Visit to the national purchasing office for technical colleges. They are tendering for service arms in teaching laboratories and need a five-finger robotic right hand for them: about 1,000 a year. The arms handle tools, switches and containers made for people. Bids are judged on measured figures, and the colleges' own technicians do the repairs.

**What it must do**
- Move each finger on its own. The thumb lies beside the palm or comes across to pinch, and bends separately.
- Press with 10 N at a fingertip and 15 N at the thumb's tip, in any position.
- Close the fingers from open to fist within 1 s.
- Carry a 5 kg bucket by its handle, hooked in the four fingers.
- Survive 80 N pressed end-on against an extended finger.
- Keep its grip if the power is cut.
- Bring a fingertip back to the same place within 0.5 mm.

**Size and mass**
- At most 240 mm from the arm's shoulder to the longest fingertip, with a palm no wider than 90 mm.
- At most 650 g.

**What it fits**
- The arm ends in a spigot 38 mm in diameter and 8 mm high. It has four radial M3 threads at 90 degrees, 4.8 mm from the shoulder, and a 3 mm dowel in its end face, 13 mm off the axis.
- The arm's cable has a five-pin GX12 plug: 24 V DC, RS485 and shield. The hand may draw 120 W.

**Use and repair**
- Dry, indoor rooms.
- A technician must be able to exchange one damaged finger with hand tools, leaving the others in place. They want few kinds of spare part.

**Our side**
We are makers of small precision mechanisms. We don't build motors or gears, so those must come from a catalogue. Our usual pocket cutter is 3 mm across. Bench fitters do the assembly.

**Design reasoning**

**1. What 10 N at a fingertip asks of a drive**

A finger must curl, so its middle joint has to follow the knuckle. With the load 40 mm beyond the middle joint, the pad moves about 105 mm per radian of knuckle in the open finger. Ten newtons therefore need 1.05 N m at the knuckle.

The other governing cases are:
- **Bucket:** 50 N over four fingers is 12.5 N each. At the middle joint, 32 mm out, that is 0.40 N m.
- **End-on knock:** 80 N on the open finger.
- **Thumb:** 15 N at its tip.

**2. Rods and links, with the drives in the palm**

- **A motor at each joint** would put eight drives into four fingers about 17 mm wide, each needing its own holding device.
- **Cords** on a pulley of 7 mm radius would carry 1.05 / 0.007 = 150 N. They stretch, need retensioning, and tie a finger to the palm when it should lift out.
- **Rigid links** need no adjustment, and a self-locking screw drive holds the grip without power. I choose these.

Six drives move twelve joints: one for each finger, one for the thumb's swing and one for its bend.

**3. One kind of actuator, standing on edge**

The bought lead-screw unit (with its tail eye turned 90 degrees for the swing) gives 105 N rated, 150 N at stall, 13 mm/s and 10 mm of stroke. Its motor lies beside the screw, so the case measures 10.8 x 24.8 mm. Laid flat, four would take 99 mm, more than the whole palm. On edge, with the motors toward the palm, they fit a knuckle pitch of about 19.3 mm. The palm is then 80 mm wide.

The screws lie under the back cover, where a technician can reach them. The rod pushes on a crank behind the knuckle, so extending it bends the finger.

**4. The crank spends all the stroke**

A 7.4 mm crank turns the knuckle 85 degrees in 9.9 mm. At 150 N:

| Finger | Rod's arm | Knuckle | Middle fingertip |
|---|---|---|---|
| Open | 6.1 mm | 0.92 N m | 8.7 N |
| Half bent | 7.4 mm | 1.11 N m | 10.7 N |
| Fist | 4.8 mm | 0.72 N m | about 9.5 N |

Another crank would only move the weak place. The stroke holds 150 x 9.9 = 1.49 J and the pad sweeps about 146 mm, so the average is 10.2 N before friction.

A 31.5 mm coupling link crosses from the palm side of the knuckle to the back of the fingertip. It bends the middle joint from 10 to 95 degrees.

**5. A hard stop for the open finger**

The knock pushes the open finger further open: 80 N x 14.6 mm = 1.17 N m. The screw holds only 0.92 N m there, so the proximal link's heel meets a stop in the knuckle bracket.

**6. Springs against play**

Pivots have 0.03 mm of clearance. The two at the ends of an actuator add up to 0.06 mm, and a half-bent fingertip moves about 14 times as far as its rod. That alone gives 0.8 mm, over the 0.5 mm allowed. A light extension spring in each finger and in the thumb draws the chain open, the way a grip loads it.

**7. The thumb carries its own bending drive**

A bend drive in the palm would have to send its motion through the swing axis. Shut, the unit and its eye measure 49.9 mm between pivots, which fits a 56.5 mm first segment. Its tail sits on a swivel, and crossed links make the outer joints follow.

- **Bend:** the open thumb's rod has an effective arm of 14.56 mm, so 150 N gives 2.18 N m. The cap moves 144 mm per radian, which makes 15.1 N.
- **Swing:** a unit across the heel of the palm turns the swivel 75 degrees through a 7.8 mm crank. It gives 0.99 N m open, up to 1.17 N m midway and 0.87 N m across the palm.

**8. A plate frame with seats cut from the back**

The frame is 10 mm 6061-T6. Each finger actuator's anchor bears with its heel on a frame wall, so its screws don't carry the thrust. Each knuckle bracket has a seat, a dowel and two M2 screws.

With the hand level, the bucket bends the neck beside the board's window, where 16 x 9 mm remains: 50 x 112 / (16 x 9² / 6) = 26 MPa. This is low for 6061-T6, which yields at about 275 MPa.

**9. Pivots that fit inside fingers**

Apart from the actuators' own tail eyes, hardened 2.5 and 3 mm pins run greased in phosphor bronze. The main joints have pressed bushes. The thin links and rod ends have no room for bushes, so they are bronze themselves. A rod blade sees 150 / (2.5 x 1.5) = 40 MPa on its pin. Hollow, tapped axles also take the shell screws, whose cones seat on steel and only trap the plastic.

**10. Power and leads**

Six stalled units take 6 x 8 V x 2 A = 96 W, about 4.4 A from 24 V with converter losses. The board has three 8 V converters, each feeding two actuators through separate fuses.

The thumb's bending lead slides through a nylon bush into a slack loop. A clip keeps its pull off the plug. The socket's wires coil inside the collar, so they can be plugged in before it closes.

**How the pieces are made, at 1,000 hands a year**
- **Frame, brackets, anchors, finger links and swivel:** milled. The frame's pocket corners suit a 3 mm cutter, and foot holes are drilled in jigs. The small loaded pieces are 7075-T6.
- **Flange, axles, bushes and rod ends:** turned.
- **Coupling links and thumb plates:** laser-cut, then reamed. Paired thumb pieces are reamed together.
- **Covers and shells:** moulded in PC-ABS. The finger shell's tunnel is formed by two slides that meet inside it.
- **Finger bands and fingertip pads:** TPU moulded over their shells.
- **Palm pad, thumb band and thumb cap:** pressed rubber or silicone.
- **Bought:** actuators, GX12 socket, dowels and screws.

All fingers share their pieces except for three lengths of tip.

**Order of assembly**
1. Screw the rod ends into the actuators. Press in the bushes and ream them in line.
2. Build each finger complete with its actuator, and the thumb round its own.
3. Fit the swing drive, palm shell and thumb to the frame. Couple the swing with a screw from below.
4. Lay the fingers into their seats from the back and screw them down.
5. Snap in the sensor spacer, fit the board and plug in the leads.
6. Plug in the socket, slide on the collar, and fit the flange and then the back cover.

To exchange a finger, take off the cover and spacer, four screws and one plug.

**Check against the brief**
- **Independent fingers, thumb beside or across:** met. They share space, so the controller must open one before the other crosses.
- **Fingertip 10 N in any position:** missed. It is 8.7 N open and about 9.5 N in the fist at stall, less friction. At rated force it is 70% of that. Before release, all six actuators must give way to a stronger catalogue unit: the open finger needs 1.05 / 0.0061 = 172 N at stall, plus what spring and friction take, at 11 mm/s or more. Friction has to be measured, and room, mass, current, pins and links checked again for the new unit. The model still has the present actuators, with 150 N at stall.
- **Thumb 15 N:** missed when open. The return spring takes about 0.2 N of the 15.1 N at stall, and friction takes more. At rated force it is about 10.6 N. With 172 N at the rod, the open thumb makes 15.1 x 172 / 150 = 17.3 N, less spring and friction.
- **Closing within 1 s:** met, 9.9 / 13 = 0.76 s. At the stronger unit's 11 mm/s it is 9.9 / 11 = 0.9 s, which leaves 0.1 s for starting and stopping, to be timed on that unit.
- **5 kg bucket:** met with the load shared evenly, 0.40 against 0.72 N m. On two fingers it is 0.80 N m, too much, so the controller must even it out by the force sensors.
- **80 N on an extended finger:** carried by the stop, whose contact pressure must still be worked out; to be tested.
- **Grip without power:** met by the self-locking screws.
- **Return within 0.5 mm:** to be tested. The open fingertip moves most, 105 / 6.1 = 17 times as far as its rod, so the rod must repeat within 0.5 / 17 = 0.029 mm, which its supplier must confirm.
- **Length and palm:** met, 218 of 240 mm and 80 of 90 mm.
- **Mass:** met by estimate with the present actuators. The budget is 540 g, and the pieces may come to 580 g. Six stronger actuators may add 70 g between them, which uses up the 650 g allowed. The frame or flange must then lose weight.
- **Arm's spigot and plug:** met in nominal size: bore 38 mm, 8.5 mm deep, M3 holes at 4.8 mm, dowel hole at 13 mm, five-pin GX12. The bore's tolerance isn't set yet.
- **120 W:** met with the present actuators, about 106 W, but open for the stronger ones. If their current rises with their force, six at stall take 106 x 172 / 150 = 122 W, and two draw 4.6 A from a 4 A converter. The controller must then limit how many stall at once, and the converters must grow.
- **Dry rooms:** met. The knuckle slots are open, so it must not get wet.
- **Finger exchange and few spares:** met.
- **Measured figures for the bid:** none yet; they must come from a built hand.

Two further weak spots stay open. A bent finger has no overload relief: end-on, 17 N in the fist already brings the screw to its limit. Sideways, the open thumb holds only about 1 kg. I must ask the buyer whether both will do; if not, the finger rods need a relief and the swing a stronger drive.

design.py (build123d, millimetres) builds the pieces and their assembly, and ends with product, the parts list, where each made piece names the folder of its shop programs. Part 1 of 3:

FILE: design.py
"""Five-finger linkage hand, right: six micro linear servos move twelve joints."""
import math
from bisect import bisect
from functools import cache
from itertools import accumulate

from build123d import *


def polar(radius, angle):
    return Vector(radius, 0).rotate(Axis.Z, angle)


def bearing(way):
    return math.degrees(math.atan2(way.Y, way.X))


# ---- Pivots and screws: each hardened pin is pressed in one link and runs greased in bronze, a bush or the thin link itself; every metal thread takes threadlocker
PIN, SMALL_PIN = 3, 2.5
TIGHT, PRESS = -0.02, -0.01  # reamers under the h6 pin: tight in thick walls, a light press in the small lugs, which more would stretch
SLIP, RUN = 0.01, 0.03  # and over it: for a dowel that only locates, and for a pivot
BUSH_SEAT, BUSH_PRESS, BUSH_LEAD = 4, 0.02, 0.15  # once a pivot's two bushes are pressed in, the reamer passes through both again
SHORT_BUSH, LONG_BUSH, BUSH_PROUD = 1.5, 4, 0.05  # each stands proud of its cheek and takes the side thrust
# A screw or the shells keep a lightly pressed pin in; where neither does, its far seat takes a drop of retaining compound
LEAD_IN = 0.3  # at the mouths of the pin bores
M2, M2_CLEAR, M2_HEAD = 2, 2.2, 3.8
BLADE = 1.5  # coupling links and rod blades
TONGUE, TONGUE_SLOT = 5.2, 1.8  # a link, and the slit in it for a blade
FORK, FORK_SLOT = 9.2, 5.4  # a fork round a tongue
HUB, FORK_HUB, LUG = 2.9, 3.1, 2.1  # radii round a pin in a link and in a fork, and round a small pin
AXLE_THREAD, AXLE_MOUTH, AXLE_HOLE = 5, 2.4, 3.1  # each end of an axle stands in a hole of its shell
TIE_WAIST, TIE_WAIST_LENGTH, TIE_THREAD, TIE_HOLE = 1.8, 6.2, 4.8, 5.8  # the bend actuator's tail passes here
SCREW_SEAT = 0.9  # under its top, a sunk screw's cone meets the mouth of its axle: it is tightened on steel, and only traps the shell

# ---- Wrist
FLANGE_D, FLANGE_H = 52, 12
MOUNT_D, MOUNT_DEPTH = 38, 8.5  # takes the arm's 38 mm spigot
MOUNT_Z, MOUNT_CLEAR, MOUNT_HEAD, MOUNT_HEAD_DEPTH = 4.8, 3.4, 6, 3.5  # for four M3 cap screws, which go into the arm's spigot
MOUNT_DOWEL_Y = 13  # a 3 mm dowel in the spigot's face clocks the hand
FOOT_SCREW, FOOT_SCREW_X, FOOT_THREAD, FOOT_DOWEL_X, FOOT_DOWEL_DEPTH = 4, 10, 11, 3.5, 12
FOOT_CLEAR, FOOT_SINK, MOUNT_LEAD, FLANGE_EDGES = 4.5, 9, 0.5, (0.4, 0.6)
COLLAR_Z, SEAM_Z, SEAM_Y = 8.5, 51, 3
SHELF_Z, SHELF_T, SHELF_X, SHELF_W, SHELF_SCREW_X, SHELF_THREAD = 40, 2, 15.6, 9, 18, 5
SOCKET_TURN, SOCKET_Z, SOCKET_FACE, SOCKET_SEAT = 8, 28, -28.2, -23.9
SOCKET_D, SOCKET_HOLE = 12, 12.2  # GX12 aviation socket, M12 x 1
SOCKET_BOSS = [(8.2, 0), (9, 0.35), (9.8, 1.5), (11.2, 4.2), (12.6, 8.6)]  # radius, depth behind its face
RIDGE_X, RIDGE_W, RIDGE_H, RIDGE_Z, RIDGE_RUN = -3.6, 7.5, 1.4, 38, 10  # the boss runs out up the collar
# Rows up the hand: z, x from, x to, y from, y to, fullness of the quarters (palm right, palm left, back left, back right)
COLLAR = [(COLLAR_Z, -27.5, 27.5, -27.5, 27.5, 2), (21, -27.4, 27.4, -27.4, 27.4, 2), (30, -26, 26, -26.6, 26.2, (2, 2, 2.05, 2.05)), (38, -25, 25.2, -23.8, 25.2, (2, 2, 2.2, 2.3)),
          (42, -25.6, 26, -20.4, 25, (2.2, 2, 2.5, 2.6)), (46.5, -29.8, 29.6, -16, 25, (2.7, 2, 3.1, 3)), (SEAM_Z, -34.5, 34, -13.3, 25, (3.2, 2.1, 3.8, 3.3))]
COLLAR_BORE = [(7.5, -26.25, 26.25, -26.25, 26.25, 2), (13, -26.1, 26.1, -26.1, 26.1, 2), (21, -25.7, 25.7, -25.8, 25.7, 2), (30, -24.4, 24.4, -25.1, 24.5, (2, 2, 2.05, 2.05)),
               (38, -23, 23, -21.8, 23.3, (2, 2, 2.15, 2.2)), (42, -22.2, 22.2, -18.1, 22.6, (2, 2, 2.35, 2.4)), (46.5, -21.2, 21.2, -13.9, 22, (2, 2, 2.7, 2.7)), (52, -20, 20, -11.2, 21.4, (2, 2, 2.9, 2.9))]
COLLAR_MOUTH = [(SHELF_Z, -23.3, 23.3, -10, 23.4, (2.05, 2, 2.6, 2.6)), (43, -24.3, 24.3, -10.2, 23.5, (2.3, 2, 3.3, 3.3)),
                (46.5, -27.6, 27.2, -10.5, 23.6, (2.7, 2, 4, 4)), (52, -33.4, 32.9, -10.9, 23.7, (3.3, 2.1, 4, 4))]

# ---- Palm
WALL, COVER_WALL, PAD_T, GLUE = 1.3, 1.1, 1.2, 0.04
PALM = [(50, -34.2, 33.7, -13.1, 24.9, (3.1, 2.1, 3.8, 3.3)), (62, -36.6, 37.2, -15, 26.3, (4, 2.3, 3.8, 2.9)), (72, -37.8, 38.4, -16.2, 26, (4, 2.6, 3.8, 2.9)),
        (80, -38, 38.9, -17, 23.5, (4, 2.6, 3.8, 3)), (88, -38.2, 39.3, -17.6, 18, (4.3, 3.3, 3.9, 3.1)), (97, -38.9, 39.6, -18.2, 14, (4.8, 4.8, 3.9, 3.2)),
        (108, -39.6, 39.8, -18.8, 13.1, (4.8, 5, 4.1, 3.6)), (119, -39.9, 40, -19.2, 12.8, (4.3, 4.2, 4.1, 3.6)), (128, -39.8, 40, -18.8, 12.6, (4, 2.9, 4.2, 3.9)),
        (138, -39.6, 40, -17, 12.2, (4, 2.3, 4.7, 4.9))]
VALLEYS, VALLEY_W, VALLEY_DEPTH, VALLEY_FROM, VALLEY_TO = (-19.3, 0, 19.3), 5, 2.9, 117, 134
SCALLOPS = [(-43, 130.7), (-38, 130.9), (-33.5, 133.4), (-28.6, 135.6), (-23.5, 134.6), (-19.3, 133.2), (-14.8, 134.8), (-9.6, 136.2), (-4.4, 135.1), (0, 133.8),
            (4.4, 135.1), (9.6, 136.2), (14.8, 134.6), (19.3, 133), (23.5, 134), (28.6, 134.8), (33.5, 132.8), (38, 130.2), (43, 129.8)]  # x, z
PALM_BROW = [(-43, 131.2), (-38, 129.7), (-31, 128.3), (-15, 128.5), (0, 128.6), (15, 128.1), (30, 126.9), (38, 128.4), (43, 130.4)]  # x, z of the palm's top wall
BROW_Y, POST_Z = 5.3, (127.5, 132)
POSTS = [(-37.6, SEAM_Y, 7.6), *((x, BROW_Y, 11.8) for x in VALLEYS), (37.9, SEAM_Y, 8.6)]  # x, y from, y to
COVER_SCREWS = [(-37.2, 118.5), (37.2, 118.5), (-34.9, 72), (35.6, 76.5)]  # x, z
COVER_WELL, COVER_FLOOR, COVER_BOSS = 2.8, 1.4, 4.7
KNUCKLE_RELIEF = (10.3, 10.7)  # radii at the knuckle and at the seam: the cover's rim is hollowed where the outer fingers' cranks and shells pass
PALM_SCREWS, HEEL_SCREWS = [(-18.9, 121.5), (18.1, 121.5)], [(-2.1, 56), (13, 56)]  # x, z
PALM_BOSS, PALM_PILOT, PALM_CLEAR = 4.4, 1.7, 2.4
PALM_SPIGOT = 0.8  # each boss enters a counterbore in the frame
PALM_RIBS, RIB_Z, RIB_T = (-18.7, -0.8, 17), (98, 116), 0.9  # x, z and thickness: they stand on the frame between the motors, and take the grip off them
HOLLOW_Y, HOLLOW_Z = 8.9, 52.5  # floor and sill of the hollow in which the thumb swings
HOLLOW_FLOOR = [(-46, 91.8), (-28, 84.8), (-16.5, 80), (-13.2, 67), (-13, 46)]  # x, z
HOLLOW_RIM = [(-46, 112.8), (-22, 102.8), (-8, 92.4), (-4.2, 72), (-4, 46)]
WINDOW = [(-31.8, 46), (-7.6, 46), (-7.6, 78.5, 3), (-31.8, 78.5, 3)]
WINDOW_LIP, SCOOP_PLAY = 20, 0.4
PAD_THUMB_EDGE = [(-35.8, 102.8), (-22, 98.8), (-10, 89), (-4.8, 74), (-4, 53.5)]
PAD_EDGE = [(31.5, 53.5), (34.8, 64), (36.7, 84), (37.4, 105), (37.4, 124.6)]
PAD_TOP = [PAD_EDGE[-1], (15, 126.7), (-10, 127.3), (-36, 126.8)]

# ---- Frame
FRAME_T, SEAT_Y = 10, 1.4
FRAME_Y = FRAME_T / 2
CORNER, SEAT_PLAY = 1.6, 0.06  # a 3 mm cutter's corners; play of a foot in its seat
FOOT_W, FOOT_WINDOW = 28, (12, 22, 51, 3.2)  # the window: width, from z, to z, radius
BULK_Z = 45.4  # the board's bulk capacitor stands in that window
SHOULDER_X, SHOULDER_Z, BRIDGE_END = 20.6, 44.5, 6.2
FRAME_RIGHT = [(29.5, 53, 3), (34.6, 59, 2), (34.6, 72.5, 1), (30, 75, 2), (30, 112)]  # x, z
FRAME_LEFT = [(-33, 112), (-33, 78, 3), (-32, 75, 3), (-32, 55, 2)]
LAND_Y, LAND_Z = -4, 81.5  # the back is lowered under the board, up to here
RECESS_Y, RECESS_Z = -2, (42, 67)  # and again for the heads of the screws that hold the palm's side
BAR_X, BRIDGE_X, FRAME_TOP = -54.2, -19.4, -10.4  # from each knuckle: top of the anchors' bar, both edges of the upper bar
LANE = 11.6
LEAD_SLOTS, LEAD_SLOT = {"bend": (-17.9, 78.7), "swing": (14.6, 77.7)}, (8.4, 4.4)  # x, z; length and width: the thumb's plugs pass here
BUSH_WALL, BUSH_LIP, BUSH_HEAD = 0.8, 0.4, 0.9  # a nylon bush lines each slot
BOARD_Y, BOARD_T, BOARD_BOSS = -FRAME_Y, 1.2, 4.4  # on the back, under the cover
BOARD = [(-31, 69.3, 1), (29, 69.3, 1), (29, 53, 2), (19, 42, 2), (19, 13, 1), (-19, 13, 1), (-19, 42, 2), (-31, 55, 2)]  # x, z
BOARD_SCREWS, BOARD_POST = [(-28, 61.5), (25.5, 56.5), (0, 15.7)], (8.5, 61.5)
PLUG_Z, LOOP_Z = 65.8, 56.8
PLUGS = {"supply": (-2.4, 50.2), "bend": (-20.5, LOOP_Z), **{name: (x, PLUG_Z) for name, x in (("index", -20.5), ("middle", -5.3), ("ring", 2.6), ("swing", 14.6), ("little", 24.3))}}  # x, z
LOOP_CLIP, LOOP_X, LOOP_R, LOOP_Y = -13.6, 5, 7.6, -11.8  # the bend lead's clip on the board; centre, radius and height of its slack loop
PLUG_Y = BOARD_Y - BOARD_T - 1.3
SERVICE_LOOP, SERVICE_Y, SERVICE_TURN, WIRE_D = (1.5, 27.5, 13), -12.6, (6.5, 33.5, 8), 1.1  # the socket's wires in the collar: x, z and radius of their loop and of the turn into it
SPACER_Z, SPACER_W, SPACER_T, SPACER_Y, SPACER_BARB, SPACER_CATCH, SPACER_SHOULDER = 84.8, 2.8, 1.1, -12.1, 0.45, 3.8, 0.7
SPACER_GROOVE = (-8, 20)

# ---- Actuators, motor beside the screw: X from the tail's eye along the rod, Z along the eye
STROKE, SHUT, CASE_W, CASE_H, ROD_THREAD_D, ROD_THREAD = 10, 42.5, 10.8, 24.8, 3, 3  # the catalogue's
ROD_RATED, ROD_STALL, ROD_SPEED = 105, 150, 13  # N and mm/s; the screw holds as much as it stalls at
ROD_D, EYE_R, SENSOR_D, SENSOR_FROM, NECK, CASE_END, NOSE_D, NOSE_END = 4.5, 2.8, 8, 4.8, 10, 32, 8.6, 39.5
STUD, STUD_IN, RELIEF = 4, 2.75, 1.1  # a connector is set in its rod by half turns and locked
BLADE_REACH, BLADE_FLAT, BEND_REACH, SWING_REACH, EYE_NOSE = 10.4, 7.3, 7.4, 5, 2.7
ANCHOR_W, ANCHOR_H, ANCHOR_FLOOR = 10, 7.7, 3.1  # width; foot and floor of the fork below the eye
ANCHOR_FOOT, ANCHOR_SCREW, ANCHOR_PITCH, ANCHOR_FILLET = (-8.2, 3), -6, 5, 1.3  # its heel bears on a wall of the frame
SWING_FOOT, SWING_FOOT_T, SWING_SCREWS, SWING_DOWEL = (-9.2, 3), 3, [(-6.6, -2.4), (0, 0)], (-6.6, 2.2)  # X and Z from the eye

# ---- Fingers: X up the finger, Y to its back, Z along the pins
KNUCKLE_Y = -5
FINGERS = {"index": (-28.9, 136.5, -2, "medium"), "middle": (-9.6, 137, 0, "long"), "ring": (9.6, 137, 3, "medium"), "little": (28.9, 135.7, 6, "short")}  # x, z, fan, tip
TIP_LENGTHS = {"short": 40, "medium": 46, "long": 49}
PROXIMAL = 32
PROXIMAL_POSE, TIP_POSE, KNUCKLE_RANGE = -84, -173, (-79, 6)
CRANK, GROUND_PIN, ROOT_PIN = polar(7.4, 133.5), polar(5.8, -111), polar(6, 139)  # phased so that the fingertip presses evenly into the fist
TAIL = Vector(-57.4, 2)
BRACKET_FOOT, BRACKET_W, BRACKET_T = (-19.5, -11), 12.4, 4.5  # the foot is wider than the motor, which passes through its seat
BRACKET_SCREW, BRACKET_PITCH = -15, 8.4  # two screws, and a dowel between them
STOP, STOP_FROM, STOP_FOOT = ((-5.3, 0.9), 1), 2, (-5.4, -8.5)  # the floor of the fork rises to a stop for the open finger
BRACKET_BELLY = ((-7.3, -9.4), -3)  # centre and radius
LINK_BACK = [((PROXIMAL - 5, 5.4), -3.1), ((8, 1.6), 3.8)]  # centres and radii
LINK_BELLY = [((5.6, -3.4), -3.1), ((13, 0), HUB)]  # clear of the bracket's pin in the fist
LINK_BRIDGES = [[(0, 0), (13, 2), (6, 8.5), (-1.8, 8.5), (-1.8, 1.6)], [(23, -1), (26.2, -4), (36, -4), (36, 1.1)]]  # one at each axle, so that pressing can't close the slit
SPRING_POST, POST_D, REBATE_GAP = Vector(2, 4.7), 1.4, 1.6  # it stands in a rebate of the link's back and reaches to the shell, so that the hook can't leave it
FINGER_SPRING, FINGER_SPRING_Z = (0.35, 2.5), 2.15  # wire and outside; it lies beside the coupling link
ROOT_GROOVE = (0.6, 1.6)  # width and root of the groove in the root pin, for a hook of 1.8 inside
SPRING_WAY = (2.7, 3.5)  # the spring passes the middle joint so far from its axis, and so far from the middle plane
COUPLER_WAIST = 1.3  # half its width
ROOT_BRIDGE, ROOT_SHOULDER, ROOT_Y, ROOT_BACK = 3.6, 6.6, (0.4, 8.8), ((3.4, 6.8), 2)
TANG = (17, 2.3, 7.8)  # length, Y from, Y to
SKIN = 0.9  # rubber on fingers and thumb
# Rows along a link: X, Y from, Y to, half width, fullness
FINGER = [(-8.6, -1.5, 2.5, 3, 2.6), (-8, -3.4, 4.6, 5, 2.6), (-6.5, -5.3, 6.7, 6.8, 2.7), (-4, -6.7, 8.6, 8, 2.7), (0, -7.4, 10.2, 8.5, 2.7), (7, -7.6, 11, 8.5, 2.7),
          (16, -6.6, 11.3, 8.2, 2.8), (25, -5.4, 11.6, 7.8, 2.9), (35, -4.6, 11.7, 7.4, 2.9)]
BAND_ROOT = [(7.9, -10), (8.4, -6), (6.6, -1.5), (4.6, 2.5), (2.9, 6.5), (1, 10), (0, 13)]
BAND_ISLAND = [(5, 13), (6.6, 10.3), (10.3, 6.6), (13.2, 3.6, 0.8), (22, 6), (27.6, 8.2, 2), (28.8, 13)]
BAND_END = [(32.6, 13), (31.8, 8.5), (29.4, 5.6), (26.6, 2.5), (24.8, -2), (24, -10)]
FLOOR_END = 25.8
FINGER_END = [(34, 14), (33.6, 10), (32.6, 3), (29, -2), (FLOOR_END, -2.8), (FLOOR_END, -10)]
EAR_R, EAR_Z, KNUCKLE_SCREW_Z, TUNNEL = 4.1, 7.6, 8.3, 4.75
SHUT_OFF = 13  # the tunnel's two cores butt square here
# Rooms in the shell, as runs of stations: X, Y from, Y to, half width, chamfers of the floor under the band and of the roof over the spring
KNUCKLE_ROOM = [[(-14, -13.2, 5.8, TUNNEL + 0.25), (7.5, -13, 5.6, TUNNEL + 0.05)], [(7.5, -5.2, 5.6, TUNNEL + 0.05, 1.5), (SHUT_OFF, -4.2, 5.55, TUNNEL, 1.5)],
                [(-14, 0, 7.9, 3.05), (SHUT_OFF, 0.2, 7.6, 2.8)], [(-14, 0, 7, 4.05, 0, 1.4), (SHUT_OFF, 0.2, 6.8, 3.9, 0, 1.4)]]
JOINT_ROOM = [[(SHUT_OFF, -3.12, 7.6, TUNNEL, 1.8), (FLOOR_END, -3.26, 7.8, TUNNEL + 0.18, 1.8)], [(FLOOR_END, -9, 7.8, TUNNEL + 0.18), (29, -9.04, 8.35, TUNNEL + 0.21), (42, -9.2, 8.55, TUNNEL + 0.34)]]
TIP_MOUTH = [(1.4, 15), (0.8, 4.6), (3.2, 3.2), (4.5, 0.4), (5.6, -7)]
FINGERTIP = [(-1, -3.6, 12, 7.5, 3.2), (10, -2.2, 12, 7.2, 3), (24, -0.6, 11.3, 6.5, 2.7), (35, -0.6, 10.4, 6.2, 2.5)]  # for the medium tip
TIP_DOME, TIP_CAP = 7, 20.5  # the rounded end and the rubber cap, from the tip

# ---- Thumb: X along each link, Y to the side to which it bends, Z along the pins
SWING_X, SWING_Y, SWING_POSE, SWING_RANGE = -20.5, 17.5, 25, (-8, 67)
SWING_CRANK, SWING_Z = polar(7.8, 141.5), 65  # in plan, from the thumb's direction
SWIVEL_Z, SWIVEL_HUB, SWIVEL_NECK, TAIL_LUG, TAIL_RISE, TAIL_CHAMFER = (57, 69.5), 3.5, 4, 2.3, 4.2, 1.5
TAIL_KEEL = 8  # X from which the actuator's lugs run under the root boss
BASE_FOOT, BASE_LUG, BASE_WEB, BASE_ACCESS = (-6.5, 6.5), 4.2, 1.8, 3.4  # the crank screw goes in through the lower lug
BASE_NOTCH = (0.2, 6.4)  # X from and width: the web passes over the swing eye here
CRANK_THREAD, CRANK_RELIEF, CRANK_SOCKET = 3.3, 0.8, (1.5, 1.4, 1.7)  # the crank screw's thread with its relief; its key, and the depths of socket and pilot hole
BASE_SCREW_X, BASE_THREAD, BASE_DOWEL_X, BASE_DOWEL_Z = (-22, -18), 4.8, -24, (59.5, 66.5)  # screwed from the back
THUMB_ROOT = Vector(12.8, 60)
LINK_PIN, THUMB_TAIL = THUMB_ROOT + polar(8.3, 133), THUMB_ROOT + Vector(6.9, -4.7)  # on the swivel
MOTOR_LEDGE = (6.8, 68.6)  # X from and Z of a step in the swivel, for the motor of the bent thumb
FIRST, MIDDLE = 56.5, 22.5
FIRST_POSE, MIDDLE_POSE, END_POSE, BEND_RANGE = 66, 89, 119, (-30, 5)
ROD_PIN, END_PIN, FIRST_PIN = polar(6.7, -110), polar(6.3, -142), Vector(50.5, 5.9)
TIES = [Vector(46.8, -16.5), Vector(1.5, -12.4)]
STEP_Z, LINK_Z, LINK_T, BOSS_Z, PLATE_Z, PLATE_T = 5.5, 5.65, 1, 6.7, 6.8, 1.5  # layers from the middle plane
LINK_EYE, LINK_WAIST, PLATE_EYES = 2.7, 2, (4, 3.3, 2.7, 3.2)  # radii and a half width
BRIDGE_SCREWS, BRIDGE_R, BRIDGE_THREAD = [Vector(38.2, 5.9), Vector(43.5, 5.9)], 2.6, 4.5  # a block joins the plates and guides the end link
THUMB_SPRING, THUMB_SPRING_Z = (0.5, 3.4), PLATE_Z + PLATE_T / 2  # wire and outside
SPRING_EYE, SPRING_ARM, SPRING_HOLE = Vector(40, -10), 2.3, 1.5  # an arm of the plate for its far hook: place, radius and hole
SPRING_PIN_LENGTH, SPRING_GROOVE = 19, (1.1, 2.3)  # the pin lies captive between the covers; width and root of the groove, for a hook of 2.4 inside
END_LINK_HOLLOW, CORE_BELLY = ((8.3, -5.7), -6), ((8.5, -7.3), 2)  # centres and radii
SKIRT_Z, COVER_Z, THUMB_SCREW_Z, BARREL = (8.5, 9.55), 11.1, 10.8, 16.2
# X, Y from, Y to, radius of the inner edge
THUMB_COVER = [(-6, -14.1, 13, 8), (4, -15.1, 14, 8), (16, -16.3, 14.6, 8), (28, -17.6, 14.7, 8), (36.5, -18.5, 14.4, 7.5), (44, -19.2, 12.5, 5.5), (48, -19.3, 11.3, 4),
               (53.4, -19, 9.5, 3), (57, -18.7, 8, 3), (64, -17.8, 5, 3)]
COVER_BOSSES, TIE_BOSS_Z = (5, 5.15), 8.9  # across, at both ends; two stand on the plate, and those of the ties end above the spring
SPRING_PIN_PLAY = 0.35  # the heel tie's boss is relieved where the spring pin's end passes it
MOTOR_RELIEF = (15, 35.5, 13.65)  # X from, X to and Y of a groove in the cover for the bend motor
LEAD_NOTCH = (19.5, 1.7)  # X to and half width, where the bend actuator's lead leaves the covers
COVER_CREASE, CREASE_W, CREASE_DEPTH = [(0, 6), (10, 2.2), (20, -1), (30, -2.8), (37, -2), (43, 1), (47.6, 4.2)], 1, 0.25  # on the palm's side only
COVER_HEEL = [(14, 16), (12.5, 11.5), (3, 9), (-2.6, 5), (-4.8, -1), (-4, -7), (-2, -11.5), (-0.7, -13.9), (0.1, -16.5)]
COVER_HORN = [(-71, 0.8), (-88, 0.4), (-108, 0.35), (-124, 0.35)]  # angle and gap round the middle shell; its tip is thicker
COVER_MOUTH = [(46.8, -13.4), (46.5, -8.3), (48, -2.8), (50.4, 1.6), (54.4, 5)]
THUMB_MIDDLE = [(-8, -14.1, 6, 10.9, 4), (-3.5, -15.8, 6.7, 10.9, 4), (0, -16.2, 7.3, 10.9, 4), (5, -15.3, 8.1, 10.7, 3.8), (11, -13.5, 7.5, 10.1, 3.4),
                (16, -12.4, 6.6, 9.3, 3.2), (20, -10.9, 6, 8.7, 3.2), (23, -9.4, 5.6, 8.4, 3.2), (27, -7.6, 5.2, 8, 3.2)]
MIDDLE_WALL = 2.1
MIDDLE_STEP = [(3.6, 10), (3, 6.4), (-2.4, 3.8), (-5.4, -0.3), (-6.4, -5.4), (-6.4, -11), (-4.9, -17.5)]
MIDDLE_EAR = [(22.6, -13), (22.9, -9), (24, -5.2), (25.6, -2.2), (26.1, 0.2), (24.9, 2.7), (21.6, 4.8), (20.6, 9)]
MIDDLE_SKIRT = [(-4, -0.9), (-9.3, 1.3, 0.8), (-13.5, -2, 3), (-15.2, -5.6, 2), (-12.6, -10.4, 12), (-8, -14, 6), (-4, -13.4)]
LINK_RELIEF = [(0, 0), (14, 0), (14, 4), (9.6, 5.2), (9.4, 10), (0, 10)]  # for the end link
LEVER_RELIEF = [(15, 0), (15, -8), (21, -8.6), (23, -8.2), (28, -8.2), (28, 8), (20.6, 8), (20.6, 2.7)]  # for the end's lever
MIDDLE_SCREW_Z, END_BOSS_Z = (THUMB_SCREW_Z, THUMB_SCREW_Z, KNUCKLE_SCREW_Z), 6.6
SLEEVE_ROOT = [(12.5, -17), (11, -13), (8.3, -10.6), (6.9, -7.5), (7.1, -3), (6.3, -0.2), (4.7, 3.1), (5.1, 6.8), (5.5, 10)]
SLEEVE_END = [(20.3, -17), (20.5, -10.7), (20.7, -5.9), (19.6, -3.1), (18.3, 0.2), (18.6, 3.8), (18.6, 10)]
CORE_BRIDGE = [(4, -3.4), (10.5, -6.2), (10.5, -12), (4, -12)]
THUMB_CAP = [(-2, -9.8, 5.8, 8.3, 2.7), (5, -8.6, 5.3, 8, 2.6), (11, -7.4, 5.8, 7.8, 2.5), (17, -6.6, 5.2, 7.3, 2.5), (21.5, -6.2, 3.6, 6.3, 2.5),
             (23.8, -5.3, 1.9, 4.7, 2.4), (24.8, -4, -0.2, 2.6, 2.2), (25, -3, -1.4, 1, 2)]
CAP_EDGE = [(-1.8, -12), (-0.9, -9.4), (1.1, -5.3), (3.6, -2.2), (4.1, 0), (3.5, 2.6), (3.2, 5.5), (3.2, 8)]
END_BLADE = (20, -3.7, 1.3)  # length, Y from, Y to

# ---- What follows from the sizes
HAND = Plane(origin=(0, 0, 0), x_dir=(0, 0, 1), z_dir=(0, 1, 0))  # X up the hand, Y across it, Z to the palm
SOCKET = Pos(SOCKET_Z, 0, 0) * Rot(-SOCKET_TURN, 0, 0)
MIDDLE_JOINT = polar(PROXIMAL, PROXIMAL_POSE)
CRANK_AT = CRANK.rotate(Axis.Z, PROXIMAL_POSE)
ROOT_PIN_AT = MIDDLE_JOINT + ROOT_PIN.rotate(Axis.Z, TIP_POSE)
COUPLER = (ROOT_PIN_AT - GROUND_PIN).length
THUMB_KNEE = THUMB_ROOT + polar(FIRST, FIRST_POSE)
THUMB_END = THUMB_KNEE + polar(MIDDLE, MIDDLE_POSE)
ROD_PIN_AT = THUMB_KNEE + ROD_PIN.rotate(Axis.Z, MIDDLE_POSE)
FIRST_PIN_AT = THUMB_ROOT + FIRST_PIN.rotate(Axis.Z, FIRST_POSE)
END_PIN_AT = THUMB_END + END_PIN.rotate(Axis.Z, END_POSE)
THUMB_LINK, END_LINK = (ROD_PIN_AT - LINK_PIN).length, (END_PIN_AT - FIRST_PIN_AT).length
BASE_GAP = (SWIVEL_Z[0] - 0.1, SWIVEL_Z[1] + 0.1)
BASE_Z = (BASE_GAP[0] - BASE_LUG, BASE_GAP[1] + BASE_LUG)
BASE_SCREW_Z = (BASE_Z[0] + BASE_LUG / 2, BASE_Z[1] - BASE_LUG / 2)
AXLE_LENGTH, KNUCKLE_AXLE_LENGTH, THUMB_AXLE_LENGTH = (2 * (head - SCREW_SEAT) for head in (EAR_Z, KNUCKLE_SCREW_Z, THUMB_SCREW_Z))
PLATE_FACE = PLATE_Z + PLATE_T
ROOT_TOP, TAIL_TOP, TAIL_BOTTOM, TAIL_END = THUMB_ROOT.Y + HUB + 0.1, THUMB_TAIL.Y + TAIL_RISE, THUMB_TAIL.Y - TAIL_LUG, THUMB_TAIL.X + TAIL_LUG
SWIVEL_BORES = [(THUMB_ROOT, BOSS_Z, BUSH_SEAT), (LINK_PIN, STEP_Z, PIN + TIGHT), (THUMB_TAIL, STEP_Z, PIN + PRESS)]
CRANK_SCREW_LENGTH = SWIVEL_Z[1] - SWIVEL_Z[0] - 0.1
CRANK_IN_PLAN = SWING_CRANK.rotate(Axis.Z, 180 - SWING_POSE)
SWING_CRANK_AT = Vector(SWING_X, SWING_Y) + CRANK_IN_PLAN
ANCHOR_SEAT_Y = KNUCKLE_Y - TAIL.Y + ANCHOR_H
SWING_TAIL = Vector(31.6, FRAME_Y + ANCHOR_H)
FINGER_HOOKS = (SPRING_POST.rotate(Axis.Z, PROXIMAL_POSE), ROOT_PIN_AT)
THUMB_HOOKS = (THUMB_TAIL, THUMB_ROOT + SPRING_EYE.rotate(Axis.Z, FIRST_POSE))
FINGER_SPRING_LENGTH = (FINGER_HOOKS[1] - FINGER_HOOKS[0]).length - (POST_D + SMALL_PIN) / 2
THUMB_SPRING_LENGTH = (THUMB_HOOKS[1] - THUMB_HOOKS[0]).length - PIN / 2 - SPRING_ARM
DRAFT = math.tan(math.radians(1))
UP, DOWN = (0, 0, 1), (0, 0, -1)


def knuckle(finger):
    x, z, fan, _ = FINGERS[finger]
    return Pos(x, KNUCKLE_Y, z) * Rot(0, fan, 0) * Plane(origin=(0, 0, 0), x_dir=(0, 0, 1), z_dir=(1, 0, 0)).location


def place(frame, *point):
    return (frame * Pos(*point)).position


def on_frame(finger, along, across):
    """x and z of a point in a finger's lane."""
    point = place(knuckle(finger), along, 0, across)
    return point.X, point.Z


# ---- Outlines
def outline(corners):
    """A face through corners (x, y), rounded where a radius follows."""
    points, ends, edges = [Vector(c[0], c[1]) for c in corners], [], []
    for k, corner in enumerate(corners):
        here = points[k]
        if len(corner) < 3:
            ends.append((here, None, here))
            continue
        back, on = (points[k - 1] - here).normalized(), (points[(k + 1) % len(points)] - here).normalized()
        half, radius = math.radians(back.get_angle(on)) / 2, corner[2]
        leg = radius / math.tan(half)
        ends.append((here + back * leg, here + (back + on).normalized() * (radius / math.sin(half) - radius), here + on * leg))
    for (first, middle, last), after in zip(ends, ends[1:] + ends[:1]):
        if middle is not None:
            edges.append(Edge.make_three_point_arc(first, middle, last))
        if (after[0] - last).length > 1e-6:
            edges.append(Edge.make_line(last, after[0]))
    return Face(Wire(edges))


def belt(*circles):
    """A face whose edge runs anticlockwise round circles (centre, radius); a negative radius is a hollow."""
    circles, runs, edges = [(Vector(c), r) for c, r in circles], [], []
    for (a, ra), (b, rb) in zip(circles, circles[1:] + circles[:1]):
        out = bearing(b - a) - math.degrees(math.acos((ra - rb) / (b - a).length))
        runs.append((a + polar(ra, out), b + polar(rb, out), out))
    for (centre, radius), before, run in zip(circles, runs[-1:] + runs[:-1], runs):
        turn = (run[2] - before[2]) % 360 - 360 * (radius < 0)
        if radius:
            edges.append(Edge.make_three_point_arc(before[1], centre + polar(radius, before[2] + turn / 2), run[0]))
        edges.append(Edge.make_line(run[0], run[1]))
    return Face(Wire(edges))


def flowing(*runs):
    """A face bounded by a smooth curve through each run of points, the runs joined by lines."""
    runs, edges = [[Vector(p[0], p[1]) for p in run] for run in runs], []
    for run, after in zip(runs, runs[1:] + runs[:1]):
        if len(run) > 1:
            edges.append(Edge.make_spline(run) if len(run) > 2 else Edge.make_line(*run))
        if (after[0] - run[-1]).length > 1e-6:
            edges.append(Edge.make_line(run[-1], after[0]))
    return Face(Wire(edges))


def slab(face, low, high=None):
    """The face as a solid from Z low to high, or from -low to low."""
    low, high = (-low, low) if high is None else (low, high)
    return Solid.extrude(face.moved(Pos(0, 0, low)), (0, 0, high - low))


def at_z(face, z):
    return face.moved(Pos(0, 0, z))


def patch(x0, x1, y0, y1):
    return outline([(x0, y0), (x1, y0), (x1, y1), (x0, y1)])


def box(x0, x1, y0, y1, z0, z1):
    return Solid.make_box(x1 - x0, y1 - y0, z1 - z0, Plane((x0, y0, z0)))


def peg(at, d0, d1, z0, z1):
    """A cylinder or cone along Z, from diameter d0 at z0 to d1 at z1."""
    at = Vector(at)
    base = Plane((at.X, at.Y, z0), z_dir=(0, 0, 1 if z1 > z0 else -1))
    return Solid.make_cylinder(d0 / 2, abs(z1 - z0), base) if d0 == d1 else Solid.make_cone(d0 / 2, d1 / 2, abs(z1 - z0), base)


def along_x(d, x0, x1, y=0):
    return Solid.make_cylinder(d / 2, x1 - x0, Plane((x0, y, 0), z_dir=(1, 0, 0)))


def turned(profile, at=Plane.XY):
    """A solid of revolution about Z through (radius, z)."""
    return at * Solid.revolve(Plane.XZ * (profile if isinstance(profile, Face) else outline(profile)), 360, Axis.Z)


def sunk_hole(at, face, through):
    """Hole for an axle's end and its countersunk M2, whose head is flush at Z face."""
    way, d = 1 if face > through else -1, AXLE_HOLE
    cone = (M2_HEAD - d) / 2 + 0.2
    profile = [(0, face + 2 * way), (M2_HEAD / 2 + 0.1, face + 2 * way), (M2_HEAD / 2 + 0.1, face - 0.1 * way), (d / 2 + 0.05, face - cone * way), (d / 2 - 0.02, through), (0, through)]
    return turned(profile, Plane(Vector(at)))


def reamed(at, d, low, high=None):
    """A pin's bore with a lead-in at both mouths, from Z low to high, or from -low to low."""
    low, high = (-low, low) if high is None else (low, high)
    r, wide = d / 2, d / 2 + LEAD_IN + 0.1
    return turned([(0, low - 0.1), (wide, low - 0.1), (r, low + LEAD_IN), (r, high - LEAD_IN), (wide, high + 0.1), (0, high + 0.1)], Plane(Vector(at)))


def across(points):
    """Points given as (x, z) of the hand, in the plane HAND."""
    return [(p[1], p[0], *p[2:]) for p in points]


# ---- Lofted skins
def even(rows, count):
    """Rows at even steps, on curves that pass through the given ones without overshoot."""
    steps = [math.hypot(b[0] - a[0], max(abs(v - u) for u, v in zip(a[1:5], b[1:5]))) for a, b in zip(rows, rows[1:])]
    rates = [[(v - u) / h for u, v in zip(a, b)] for a, b, h in zip(rows, rows[1:], steps)]
    slopes = [rates[0], *([2 * p * q / (p + q) if p * q > 0 else 0 for p, q in zip(a, b)] for a, b in zip(rates, rates[1:])), rates[-1]]
    out = []
    for i in range(count):
        s, k = i * sum(steps) / (count - 1), 0
        while k < len(steps) - 1 and s > steps[k]:
            s, k = s - steps[k], k + 1
        t, h = s / steps[k], steps[k]
        out.append([(1 + 2 * t) * (1 - t) ** 2 * a + t * (1 - t) ** 2 * h * p + t * t * (3 - 2 * t) * b + t * t * (t - 1) * h * q
                    for a, b, p, q in zip(rows[k], rows[k + 1], slopes[k], slopes[k + 1])])
    return out


def arch(x, y0, y1, mid, top, fullness, lean, count, dent=None):
    """Half a section at x, from y1 over top to y0."""
    y, half, high, fine = (y0 + y1) / 2, (y1 - y0) / 2, top - mid, []
    lean = min(lean * abs(high), 0.5 * half)
    for k in range(401):
        cos, sin, power = math.cos(k * math.pi / 400), math.sin(k * math.pi / 400), 2 / fullness[k > 200]
        rise = sin ** power if 0 < k < 400 else 0
        fine.append((y + (half - lean * rise) * math.copysign(abs(cos) ** power, cos), mid + high * rise))
    run = [0, *accumulate(math.dist(a, b) for a, b in zip(fine, fine[1:]))]
    spots = [(bisect(run, s := run[-1] * k / count) - 1, s) for k in range(1, count)]
    points = [fine[0], *([u + (v - u) * (s - run[i]) / (run[i + 1] - run[i]) for u, v in zip(fine[i], fine[i + 1])] for i, s in spots), fine[-1]]
    ways = [Vector(0, -lean, way * high).normalized() * (run[-1] / count) for way in (1, -1)]
    return Edge.make_spline([Vector(x, u, v + (dent(x, u) if dent else 0)) for u, v in points], ways, parameters=list(range(count + 1)), scale=False)


def inset(rows, wall):
    """Rows moved in by a wall that is measured square to their slope."""
    out = []
    for k, row in enumerate(rows):
        a, b = rows[max(k - 1, 0)], rows[min(k + 1, len(rows) - 1)]
        out.append([row[0], *(row[i] + wall * math.hypot(1, (b[i] - a[i]) / (b[0] - a[0])) * (1 if i % 2 else -1) for i in range(1, 5)), *row[5:]])
    return out


def skin(rows, wall=0, mid=lambda x: 0, side=0, past=0, lean=1.5, count=20, points=12, dents=(None, None)):
    """A smooth solid along X through rows (x, y0, y1, z0, z1, fullness). side: only the half above or below mid, and what lies up to past beyond it."""
    rows = even([(*r[:5], *(r[5] if isinstance(r[5], tuple) else (r[5],) * 4)) for r in rows], count)
    slope, wires = math.tan(math.radians(lean)), []
    for x, y0, y1, z0, z1, *n in inset(rows, wall) if wall else rows:
        level = mid(x) - side * past
        upper = arch(x, y0, y1, level, z1, (n[0], n[1]), slope, points, dents[0]) if side >= 0 else None
        lower = arch(x, y0, y1, level, z0, (n[3], n[2]), slope, points, dents[1]) if side <= 0 else None
        chord = Edge.make_line((x, y0, level), (x, y1, level)) if side else None
        wires.append(Wire([edge for edge in (upper, lower, chord) if edge is not None]))
    return Solid.make_loft(wires)


def limb(rows, **words):
    """The skin of a link that is the same on both sides."""
    return skin([(x, y0, y1, -half, half, n) for x, y0, y1, half, n in rows], **words)


def domed(rows, end, depth):
    """The rows, closed by a dome that ends at X end."""
    _, y0, y1, half, n = rows[-1]
    y, high = (y0 + y1) / 2, (y1 - y0) / 2
    return [*rows, *((end - depth * (1 - math.sqrt(1 - f * f)), y - high * f, y + high * f, half * f, n) for f in (0.95, 0.85, 0.7, 0.5, 0.3, 0.12))]


def valleys(z, x):
    rise = max(z - VALLEY_FROM, 0) / (VALLEY_TO - VALLEY_FROM)
    return VALLEY_DEPTH * rise ** 2 * sum(math.exp(-((x - v) / VALLEY_W) ** 2) for v in VALLEYS if abs(x - v) < 3 * VALLEY_W)


@cache
def back_skin(wall=0):
    return skin(PALM, wall, lambda x: SEAM_Y, -1, wall, count=30, points=40, dents=(None, valleys))


@cache
def palm_skin(wall=0):
    return skin(PALM, wall, lambda x: SEAM_Y, 1, max(wall, 0), count=26, points=20)


def between(*faces):
    """A ruled solid from face to face."""
    return Solid.make_loft([face.outer_wire() for face in faces], ruled=True)


def trim(top, side):
    """What a half shell keeps between the collar's seam and its top edge, with draft."""
    reach = 30

    def at(depth):
        lean = depth * DRAFT * 0.6
        return flowing([(z - lean, x) for x, z in top], [(SEAM_Z + 0.05 + lean, top[-1][0]), (SEAM_Z + 0.05 + lean, top[0][0])]).moved(Pos(0, 0, SEAM_Y + side * depth))
    return between(at(-2), at(reach))


# ---- Wrist
def make_flange():
    with BuildPart() as flange:
        with BuildSketch(Plane.XZ):
            rim, bore, (lower, upper) = FLANGE_D / 2, MOUNT_D / 2, FLANGE_EDGES
            Polygon((0, MOUNT_DEPTH), (bore, MOUNT_DEPTH), (bore, MOUNT_LEAD), (bore + MOUNT_LEAD, 0), (rim - lower, 0), (rim, lower), (rim, FLANGE_H - upper), (rim - upper, FLANGE_H), (0, FLANGE_H), align=None)
        revolve(axis=Axis.Z)
        with PolarLocations(0, 4):
            with Locations(Plane.YZ.offset(FLANGE_D / 2) * Pos(0, MOUNT_Z)):
                CounterBoreHole(MOUNT_CLEAR / 2, MOUNT_HEAD / 2, MOUNT_HEAD_DEPTH, depth=9)
        with Locations(Plane((0, 0, MOUNT_DEPTH), x_dir=(1, 0, 0), z_dir=(0, 0, -1))):
            with GridLocations(2 * FOOT_SCREW_X, 0, 2, 1):
                CounterSinkHole(FOOT_CLEAR / 2, FOOT_SINK / 2, depth=FLANGE_H, counter_sink_angle=90)
        with GridLocations(2 * FOOT_DOWEL_X, 0, 2, 1):
            Hole((PIN + TIGHT) / 2, depth=FLANGE_H + 1)
        with Locations((0, MOUNT_DOWEL_Y)):
            Hole((PIN + SLIP) / 2, depth=FLANGE_H + 1)
    return flange.part


def collar_parting(z):
    return SEAM_Y * (z - COLLAR_Z) / (SEAM_Z - COLLAR_Z)


def ridge(z, x):
    return -RIDGE_H * math.prod(math.cos(min(abs(t), 1) * math.pi / 2) ** 2 for t in ((z - RIDGE_Z) / RIDGE_RUN, (x - RIDGE_X) / RIDGE_W / 2))


@cache
def collar_outside():
    boss = flowing([(r, SOCKET_FACE + depth) for r, depth in SOCKET_BOSS], [(0, SOCKET_FACE + SOCKET_BOSS[-1][1]), (0, SOCKET_FACE)])
    with BuildPart() as outside:
        add(skin(COLLAR, mid=collar_parting, lean=0, points=24, dents=(None, ridge)))
        add(turned(boss, Plane(SOCKET)))
    return outside.part


@cache
def collar_rooms():
    """The room that is drawn downward and the one that is drawn upward."""
    mouth = skin(COLLAR_MOUTH, mid=collar_parting, lean=0, count=10, points=16)
    with BuildPart() as bore:
        add(skin(COLLAR_BORE, mid=collar_parting, lean=0, points=24, dents=(None, ridge)))
        add(slab(outline([(-16, -28), (-7.5, SOCKET_SEAT), (7.5, SOCKET_SEAT), (16, SOCKET_SEAT + 0.3), (16, -28)]), 20).moved(SOCKET * Rot(90, 0, 0)), mode=Mode.SUBTRACT)  # the nut's seat
        for way in (1, -1):
            add(slab(outline([(SHELF_Z - SHELF_T, way * (SHELF_X + 0.1)), (SHELF_Z + 1, way * SHELF_X), (SHELF_Z + 1, way * 26), (SHELF_Z - SHELF_T, way * 26)]), SHELF_W / 2) - Solid.make_cylinder(M2_CLEAR / 2, 8, Plane((SHELF_Z - 4, way * SHELF_SCREW_X, 0), z_dir=(1, 0, 0))), mode=Mode.SUBTRACT)
    return bore.part, mouth


def make_collar():
    with BuildPart() as collar:
        add(collar_outside())
        for room in collar_rooms():
            add(room, mode=Mode.SUBTRACT)
        add(peg((0, 0), SOCKET_HOLE, SOCKET_HOLE, SOCKET_FACE - 1, SOCKET_SEAT + 1).moved(SOCKET), mode=Mode.SUBTRACT)
    return collar.part


# ---- Palm shells, in the plane HAND
@cache
def cover_outside():
    with BuildPart() as outside:
        add(back_skin())
        add(trim(SCALLOPS, -1), mode=Mode.INTERSECT)
    return outside.part


def cover_wells():
    floor = SEAM_Y - COVER_FLOOR
    return [turned([(0, SEAM_Y + 0.5), (0.9, SEAM_Y + 0.5), (0.9, floor), (COVER_WELL / 2 - 0.05, floor), (COVER_WELL / 2 + 0.15, floor - 20), (0, floor - 20)], Plane((*at, 0))) for at in across(COVER_SCREWS)]


@cache
def cover_room():
    with BuildPart() as room:
        add(back_skin(COVER_WALL))
        for at in across(COVER_SCREWS):
            add(peg(at, COVER_BOSS, COVER_BOSS + 0.6, SEAM_Y, SEAM_Y - 24), mode=Mode.SUBTRACT)
        ball, foot = KNUCKLE_RELIEF
        dome = (belt(((0, KNUCKLE_Y), ball), ((0, SEAM_Y), foot)) & patch(0, 2 * foot, KNUCKLE_Y - foot, SEAM_Y + COVER_WALL / 2)).face()
        for at in across(FINGERS[finger][:2] for finger in ("index", "little")):
            add(turned(dome, Plane((*at, 0))))
    return room.part


def make_back_cover():
    with BuildPart() as cover:
        add(cover_outside())
        add(cover_room(), mode=Mode.SUBTRACT)
        add(cover_wells(), mode=Mode.SUBTRACT)
    return cover.part


def thumb_hollow(grow=0):
    """Its upper wall slopes at 45 degrees, so it grows mostly in depth."""
    low, high = (flowing([(z + grow / 7 * (z > 75), x + grow * (x > -40)) for x, z in edge], [(edge[-1][1], edge[0][0])]) for edge in (HOLLOW_FLOOR, HOLLOW_RIM))
    return between(low.moved(Pos(0, 0, HOLLOW_Y - grow)), high.moved(Pos(0, 0, 29 - grow)))


def thumb_scoop(grow=0):
    """Room for the rounded edge of the thumb's cover, when the thumb lies flat beside the index finger."""
    (start, *_), (_, _, edge, radius), (end, *_) = THUMB_COVER[2], THUMB_COVER[3], THUMB_COVER[7]
    thumb = Pos(SWING_X, SWING_Y) * Rot(0, 0, 180 - SWING_POSE - SWING_RANGE[0]) * Plane.XZ.location * Pos(THUMB_ROOT) * Rot(0, 0, FIRST_POSE + BEND_RANGE[1])
    return along_x(2 * (radius + SCOOP_PLAY + grow), start, end, edge - radius).moved(HAND.location.inverse() * thumb * Pos(0, 0, radius - COVER_Z))


def sill_notch():
    """The way of the thumb's crank screw and its driver."""
    x, reach = SWING_CRANK_AT.X, SWING_CRANK_AT.Y + BASE_ACCESS
    return between(*(patch(SEAM_Z - 0.5, HOLLOW_Z + 0.5, x - half, x + half).moved(Pos(0, 0, y)) for y, half in ((FRAME_Y, BASE_ACCESS + 0.2), (reach, BASE_ACCESS))))


def palm_ribs():
    (low, high), half, rise = RIB_Z, RIB_T / 2, 12
    return [between(*(at_z(patch(low - grow, high + grow, x - half - grow, x + half + grow), y) for y, grow in ((FRAME_Y, 0), (FRAME_Y + rise, 0.6 * DRAFT * rise)))) for x in PALM_RIBS]

@cache
def palm_outside():
    sill = slab(outline([(HOLLOW_Z + 0.1, 0), (HOLLOW_Z - 0.2, 30), (40, 30), (40, 0)]), 50).moved(Rot(90, 0, 0))
    window = between(*(outline(across([(p[0] + grow * math.copysign(1, p[0] + 20), p[1] + grow, *p[2:]) for p in WINDOW])).moved(Pos(0, 0, y)) for y, grow in ((5, 0), (30, 0.4))))
    with BuildPart() as outside:
        add(palm_skin())
        add(trim(PALM_BROW, 1), mode=Mode.INTERSECT)
        add(thumb_hollow().fuse(window) - sill, mode=Mode.SUBTRACT)
        add(thumb_scoop(), mode=Mode.SUBTRACT)
    return outside.part


@cache
def palm_room():
    brow = between(*(flowing([(z - WALL - lean, x) for x, z in PALM_BROW], [(140, PALM_BROW[-1][0]), (140, PALM_BROW[0][0])]).moved(Pos(0, 0, y)) for y, lean in ((BROW_Y, 0), (20, 0.25))))
    with BuildPart() as room:
        add(palm_skin(WALL))
        add(thumb_hollow(WALL + 0.1), mode=Mode.SUBTRACT)
        add(thumb_scoop(COVER_WALL), mode=Mode.SUBTRACT)
        add(box(HOLLOW_Z - 0.2, WINDOW[2][1] - 2, WINDOW[1][0] - 2, WINDOW[1][0] + 2, FRAME_Y, WINDOW_LIP))  # blunts the window's edge
        add(sill_notch())
        add(brow, mode=Mode.SUBTRACT)
        add(palm_ribs(), mode=Mode.SUBTRACT)
        for at in across(COVER_SCREWS):
            add(peg(at, COVER_BOSS - 0.7, COVER_BOSS - 0.3, SEAM_Y, SEAM_Y + 20), mode=Mode.SUBTRACT)
            add(peg(at, 1.3, 1.25, SEAM_Y - 0.5, SEAM_Y + 4.3))
        for at in across(PALM_SCREWS + HEEL_SCREWS):
            add(peg(at, PALM_BOSS - 0.2, PALM_BOSS + 0.25, FRAME_Y - PALM_SPIGOT, FRAME_Y + 24), mode=Mode.SUBTRACT)
            add(peg(at, PALM_PILOT + 0.05, PALM_PILOT - 0.07, FRAME_Y - PALM_SPIGOT - 0.5, FRAME_Y + 6.6))
    return room.part


def palm_posts():
    """They stand on the brow, between the fingers and at both corners."""
    low, high = POST_Z
    return [between(*(outline([(low, x - w), (high - lean, x - w + 0.3), (high - lean, x + w - 0.3), (low, x + w)]).moved(Pos(0, 0, y)) for y, w, lean in ((back, 0.95, 0), (front, 0.8, (front - back) / 4))))
            for x, back, front in POSTS]


def make_palm_shell():
    with BuildPart() as shell:
        add(palm_outside())
        add(palm_room(), mode=Mode.SUBTRACT)
        add(palm_posts())
    return shell.part


def pad_outline():
    return flowing(across(PAD_THUMB_EDGE), across(PAD_EDGE), across(PAD_TOP))


@cache
def pad_blank():
    with BuildPart() as blank:
        add(palm_skin(-PAD_T))
        add(slab(pad_outline(), SEAM_Y + 1, 30), mode=Mode.INTERSECT)
    return blank.part


def make_palm_pad():
    with BuildPart() as pad:
        add(pad_blank())
        add(palm_skin(-GLUE), mode=Mode.SUBTRACT)
    return pad.part


# ---- Frame, in the plane HAND
def lane(finger, width, low, high, radius=None):
    rounding = (radius,) if radius else ()
    return outline(across([(*on_frame(finger, along, side * width / 2), *rounding) for along, side in ((low, -1), (low, 1), (high, 1), (high, -1))]))


def seat_screws(along, pitch):
    return [on_frame(finger, along, side * pitch / 2) for finger in FINGERS for side in (-1, 1)]


def bracket_screws():
    return seat_screws(BRACKET_SCREW, BRACKET_PITCH)


def anchor_screws():
    return seat_screws(TAIL.X + ANCHOR_SCREW, ANCHOR_PITCH)


def bracket_dowels():
    return [on_frame(finger, BRACKET_SCREW, 0) for finger in FINGERS]


def on_swing_anchor(points):
    return [(SWING_TAIL.X + x, SWING_Z + z) for x, z in points]


def base_screws():
    """Those of the thumb's base, then those of the swing anchor."""
    return [*zip(BASE_SCREW_X, BASE_SCREW_Z), *on_swing_anchor(SWING_SCREWS)]


def base_dowels():
    return [*((BASE_DOWEL_X, z) for z in BASE_DOWEL_Z), *on_swing_anchor([SWING_DOWEL])]


def frame_outline():
    neck = [(FOOT_W / 2, FLANGE_H), (FOOT_W / 2, SHELF_Z, CORNER), (SHOULDER_X, SHELF_Z), (SHOULDER_X, SHOULDER_Z, 3)]
    top = [on_frame("little", BRIDGE_X - 2, BRIDGE_END), (*on_frame("little", FRAME_TOP, BRIDGE_END), 1), on_frame("ring", FRAME_TOP, 4), on_frame("middle", FRAME_TOP, 0),
           (*on_frame("index", FRAME_TOP, -BRIDGE_END), 1), on_frame("index", BRIDGE_X - 2, -BRIDGE_END)]
    return outline(across(neck + FRAME_RIGHT + top + FRAME_LEFT + [(-x, *rest) for x, *rest in neck[::-1]]))


def lane_window(finger):
    """The room for a finger's actuator; the outer lanes are open to the side."""
    out = {"index": -8, "little": 8}.get(finger, 0)
    left, right = min(out, 0) - LANE / 2, max(out, 0) + LANE / 2
    return outline(across([(*on_frame(finger, *corner), CORNER) for corner in [(BAR_X, left), (BAR_X, right), (BRIDGE_X, right), (BRIDGE_X, left)]]))


def anchor_seat(finger):
    """Its end wall takes the actuator's thrust; both corners are relieved for the anchor's square heel."""
    heel, width, inward = TAIL.X + ANCHOR_FOOT[0], ANCHOR_W + SEAT_PLAY, CORNER / math.sqrt(2) - 0.05
    with BuildSketch() as seat:
        add(lane(finger, width, heel, TAIL.X + 8))
        with Locations(*across(on_frame(finger, heel + inward, side * (width / 2 - inward)) for side in (-1, 1))):
            Circle(CORNER)
    return seat.sketch


def frame_seats():
    """Pockets in the back, each at its floor, that locate brackets and anchors."""
    brackets = [at_z(lane(finger, BRACKET_W + SEAT_PLAY, BRACKET_FOOT[0] - CORNER - 0.2, 0, CORNER), SEAT_Y) for finger in FINGERS]
    return brackets + [at_z(anchor_seat(finger), ANCHOR_SEAT_Y) for finger in FINGERS]


def make_frame():
    width, low, high, radius = FOOT_WINDOW
    with BuildPart() as frame:
        extrude(frame_outline(), FRAME_Y, both=True)
        with BuildSketch():
            with Locations(((low + high) / 2, 0)):
                RectangleRounded(high - low, width, radius)
            with Locations(*across(LEAD_SLOTS.values())):
                SlotOverall(*LEAD_SLOT)
        extrude(amount=FRAME_T, both=True, mode=Mode.SUBTRACT)
        extrude([lane_window(finger) for finger in FINGERS], FRAME_T, both=True, mode=Mode.SUBTRACT)
        for seat in frame_seats():
            extrude(seat, FRAME_T, DOWN, mode=Mode.SUBTRACT)
        add(box(SPACER_Z - 0.1, SPACER_Z + SPACER_W + 0.1, *SPACER_GROOVE, SPACER_CATCH, FRAME_T), mode=Mode.SUBTRACT)  # the spacer hooks in here
        for floor, span in ((LAND_Y, (0, LAND_Z)), (RECESS_Y, RECESS_Z)):
            with BuildSketch(Plane.XY.offset(floor)):
                add(patch(*span, -40, 40))
                with Locations(*across([*BOARD_SCREWS, BOARD_POST])):
                    Circle(BOARD_BOSS / 2, mode=Mode.SUBTRACT)
            extrude(amount=FRAME_T, dir=DOWN, mode=Mode.SUBTRACT)
        for points, floor, way in ((base_screws()[1:2], RECESS_Y, DOWN), (PALM_SCREWS + HEEL_SCREWS, FRAME_Y - PALM_SPIGOT, UP)):
            with BuildSketch(Plane.XY.offset(floor)):
                with Locations(*across(points)):
                    Circle(PALM_BOSS / 2)
            extrude(amount=FRAME_T, dir=way, mode=Mode.SUBTRACT)
        for points, d in ((BOARD_SCREWS + bracket_screws() + anchor_screws(), M2), (PALM_SCREWS + HEEL_SCREWS, PALM_CLEAR), (base_screws(), M2_CLEAR),
                          (base_dowels(), PIN + TIGHT), (bracket_dowels(), PIN + SLIP)):
            with Locations(*across(points)):
                Hole(d / 2, depth=FRAME_T)
        for x, z, d, depth in ((FOOT_SCREW_X, FLANGE_H, FOOT_SCREW, FOOT_THREAD), (FOOT_DOWEL_X, FLANGE_H, PIN + SLIP, FOOT_DOWEL_DEPTH), (SHELF_SCREW_X, SHELF_Z, M2, SHELF_THREAD)):
            with BuildSketch(Plane.YZ.offset(z)):
                with GridLocations(2 * x, 0, 2, 1):
                    Circle(d / 2)
            extrude(amount=depth, mode=Mode.SUBTRACT)
    return frame.part


def make_spacer():
    """A comb between the four force sensors, which also keeps their leads on the ribs; X across the hand, Y to the palm."""
    names, z = list(FINGERS), SPACER_Z + SPACER_W / 2
    ribs = [(on_frame(a, z - FINGERS[a][1], LANE / 2)[0] - 0.2, on_frame(b, z - FINGERS[b][1], -LANE / 2)[0] + 0.2) for a, b in zip(names, names[1:])]
    with BuildPart() as spacer:
        extrude(patch(ribs[0][0] - SPACER_T, ribs[-1][1] + SPACER_T, SPACER_Y - SPACER_T, SPACER_Y), SPACER_W, UP)
        for k, (left, right) in enumerate(ribs):
            for x, way in ((left, -1), (right, 1)):
                barb = x - way * (SPACER_BARB + 0.2)
                hook = [(x + way * SPACER_T, FRAME_Y), (x + way * 0.2, FRAME_Y), (barb, SPACER_CATCH + 0.3), (barb, SPACER_CATCH + 0.05), (x, SPACER_CATCH + 0.05)]
                end = hook if (k, way) in ((1, -1), (2, 1)) else [(x + way * SPACER_T, -1), (x, -1)]
                shoulder = [(x, -FRAME_Y), (x - way * SPACER_SHOULDER, -FRAME_Y), (x, -FRAME_Y - 2), (x, SPACER_Y)]
                extrude(outline([*shoulder, (x + way * SPACER_T, SPACER_Y), *end]), SPACER_W, UP)
    return spacer.part


def make_lead_bush():
    """Its head lies on Z 0; both mouths are rounded, for the lead that slides in it."""
    (length, width), long = LEAD_SLOT, FRAME_Y - LAND_Y + BUSH_LIP
    with BuildPart() as liner:
        for grow, depth, way, taper in ((BUSH_LIP, BUSH_HEAD, UP, 0), (-GLUE, long, DOWN, 0.5)):
            with BuildSketch():
                SlotOverall(length + 2 * grow, width + 2 * grow)
            extrude(amount=depth, dir=way, taper=taper)
        with BuildSketch(Plane.XY.offset(-long)):
            SlotOverall(length - 2 * BUSH_WALL - 0.2, width - 2 * BUSH_WALL - 0.2)
        extrude(amount=long + BUSH_HEAD, taper=-0.5, mode=Mode.SUBTRACT)
        for end, radius in ((-1, BUSH_HEAD - LEAD_IN), (0, BUSH_LIP)):
            fillet(liner.faces().sort_by(Axis.Z)[end].inner_wires()[0].edges(), radius)
    return liner.part


def on_board(points):
    """Points given as (x, z) of the hand, on the board, whose parts face the back."""
    return [(-p[1], p[0], *p[2:]) for p in points]


def make_board():
    with BuildPart() as board:
        extrude(outline(on_board(BOARD)), BOARD_T, UP)
        with Locations(*on_board(BOARD_SCREWS)):
            Hole(M2_CLEAR / 2, depth=2 * BOARD_T)
    return board.part


def foot_holes(y, d, places):
    """Holes that rise from a foot at Y; places: X and Z."""
    return [Face(Wire.make_circle(d / 2, Plane((x, y, z), z_dir=(0, 1, 0)))) for x, z in places]


def clevis(foot, thickness, fillet_radius):
    """An anchor: a fork for an actuator's tail, on a foot that reaches out toward -X."""
    (heel, toe), top = foot, thickness - ANCHOR_H
    side = belt(((0, 0), EYE_R), ((-EYE_R - fillet_radius, top + fillet_radius), -fillet_radius), ((heel, top), 0), ((heel, -ANCHOR_H), 0), ((toe, -ANCHOR_H), 0))
    with BuildPart() as fork:
        extrude(side, ANCHOR_W / 2, both=True)
        extrude(patch(heel, toe + 1, -ANCHOR_FLOOR, ANCHOR_H), FORK_SLOT / 2, both=True, mode=Mode.SUBTRACT)
        add(reamed((0, 0), PIN + TIGHT, ANCHOR_W / 2), mode=Mode.SUBTRACT)
    return fork.part


def make_anchor():
    thickness = ANCHOR_H - ANCHOR_FLOOR
    with BuildPart() as anchor:
        add(clevis(ANCHOR_FOOT, thickness, ANCHOR_FILLET))
        extrude(foot_holes(-ANCHOR_H, M2_CLEAR, [(ANCHOR_SCREW, side * ANCHOR_PITCH / 2) for side in (-1, 1)]), ANCHOR_H, mode=Mode.SUBTRACT)
    return anchor.part
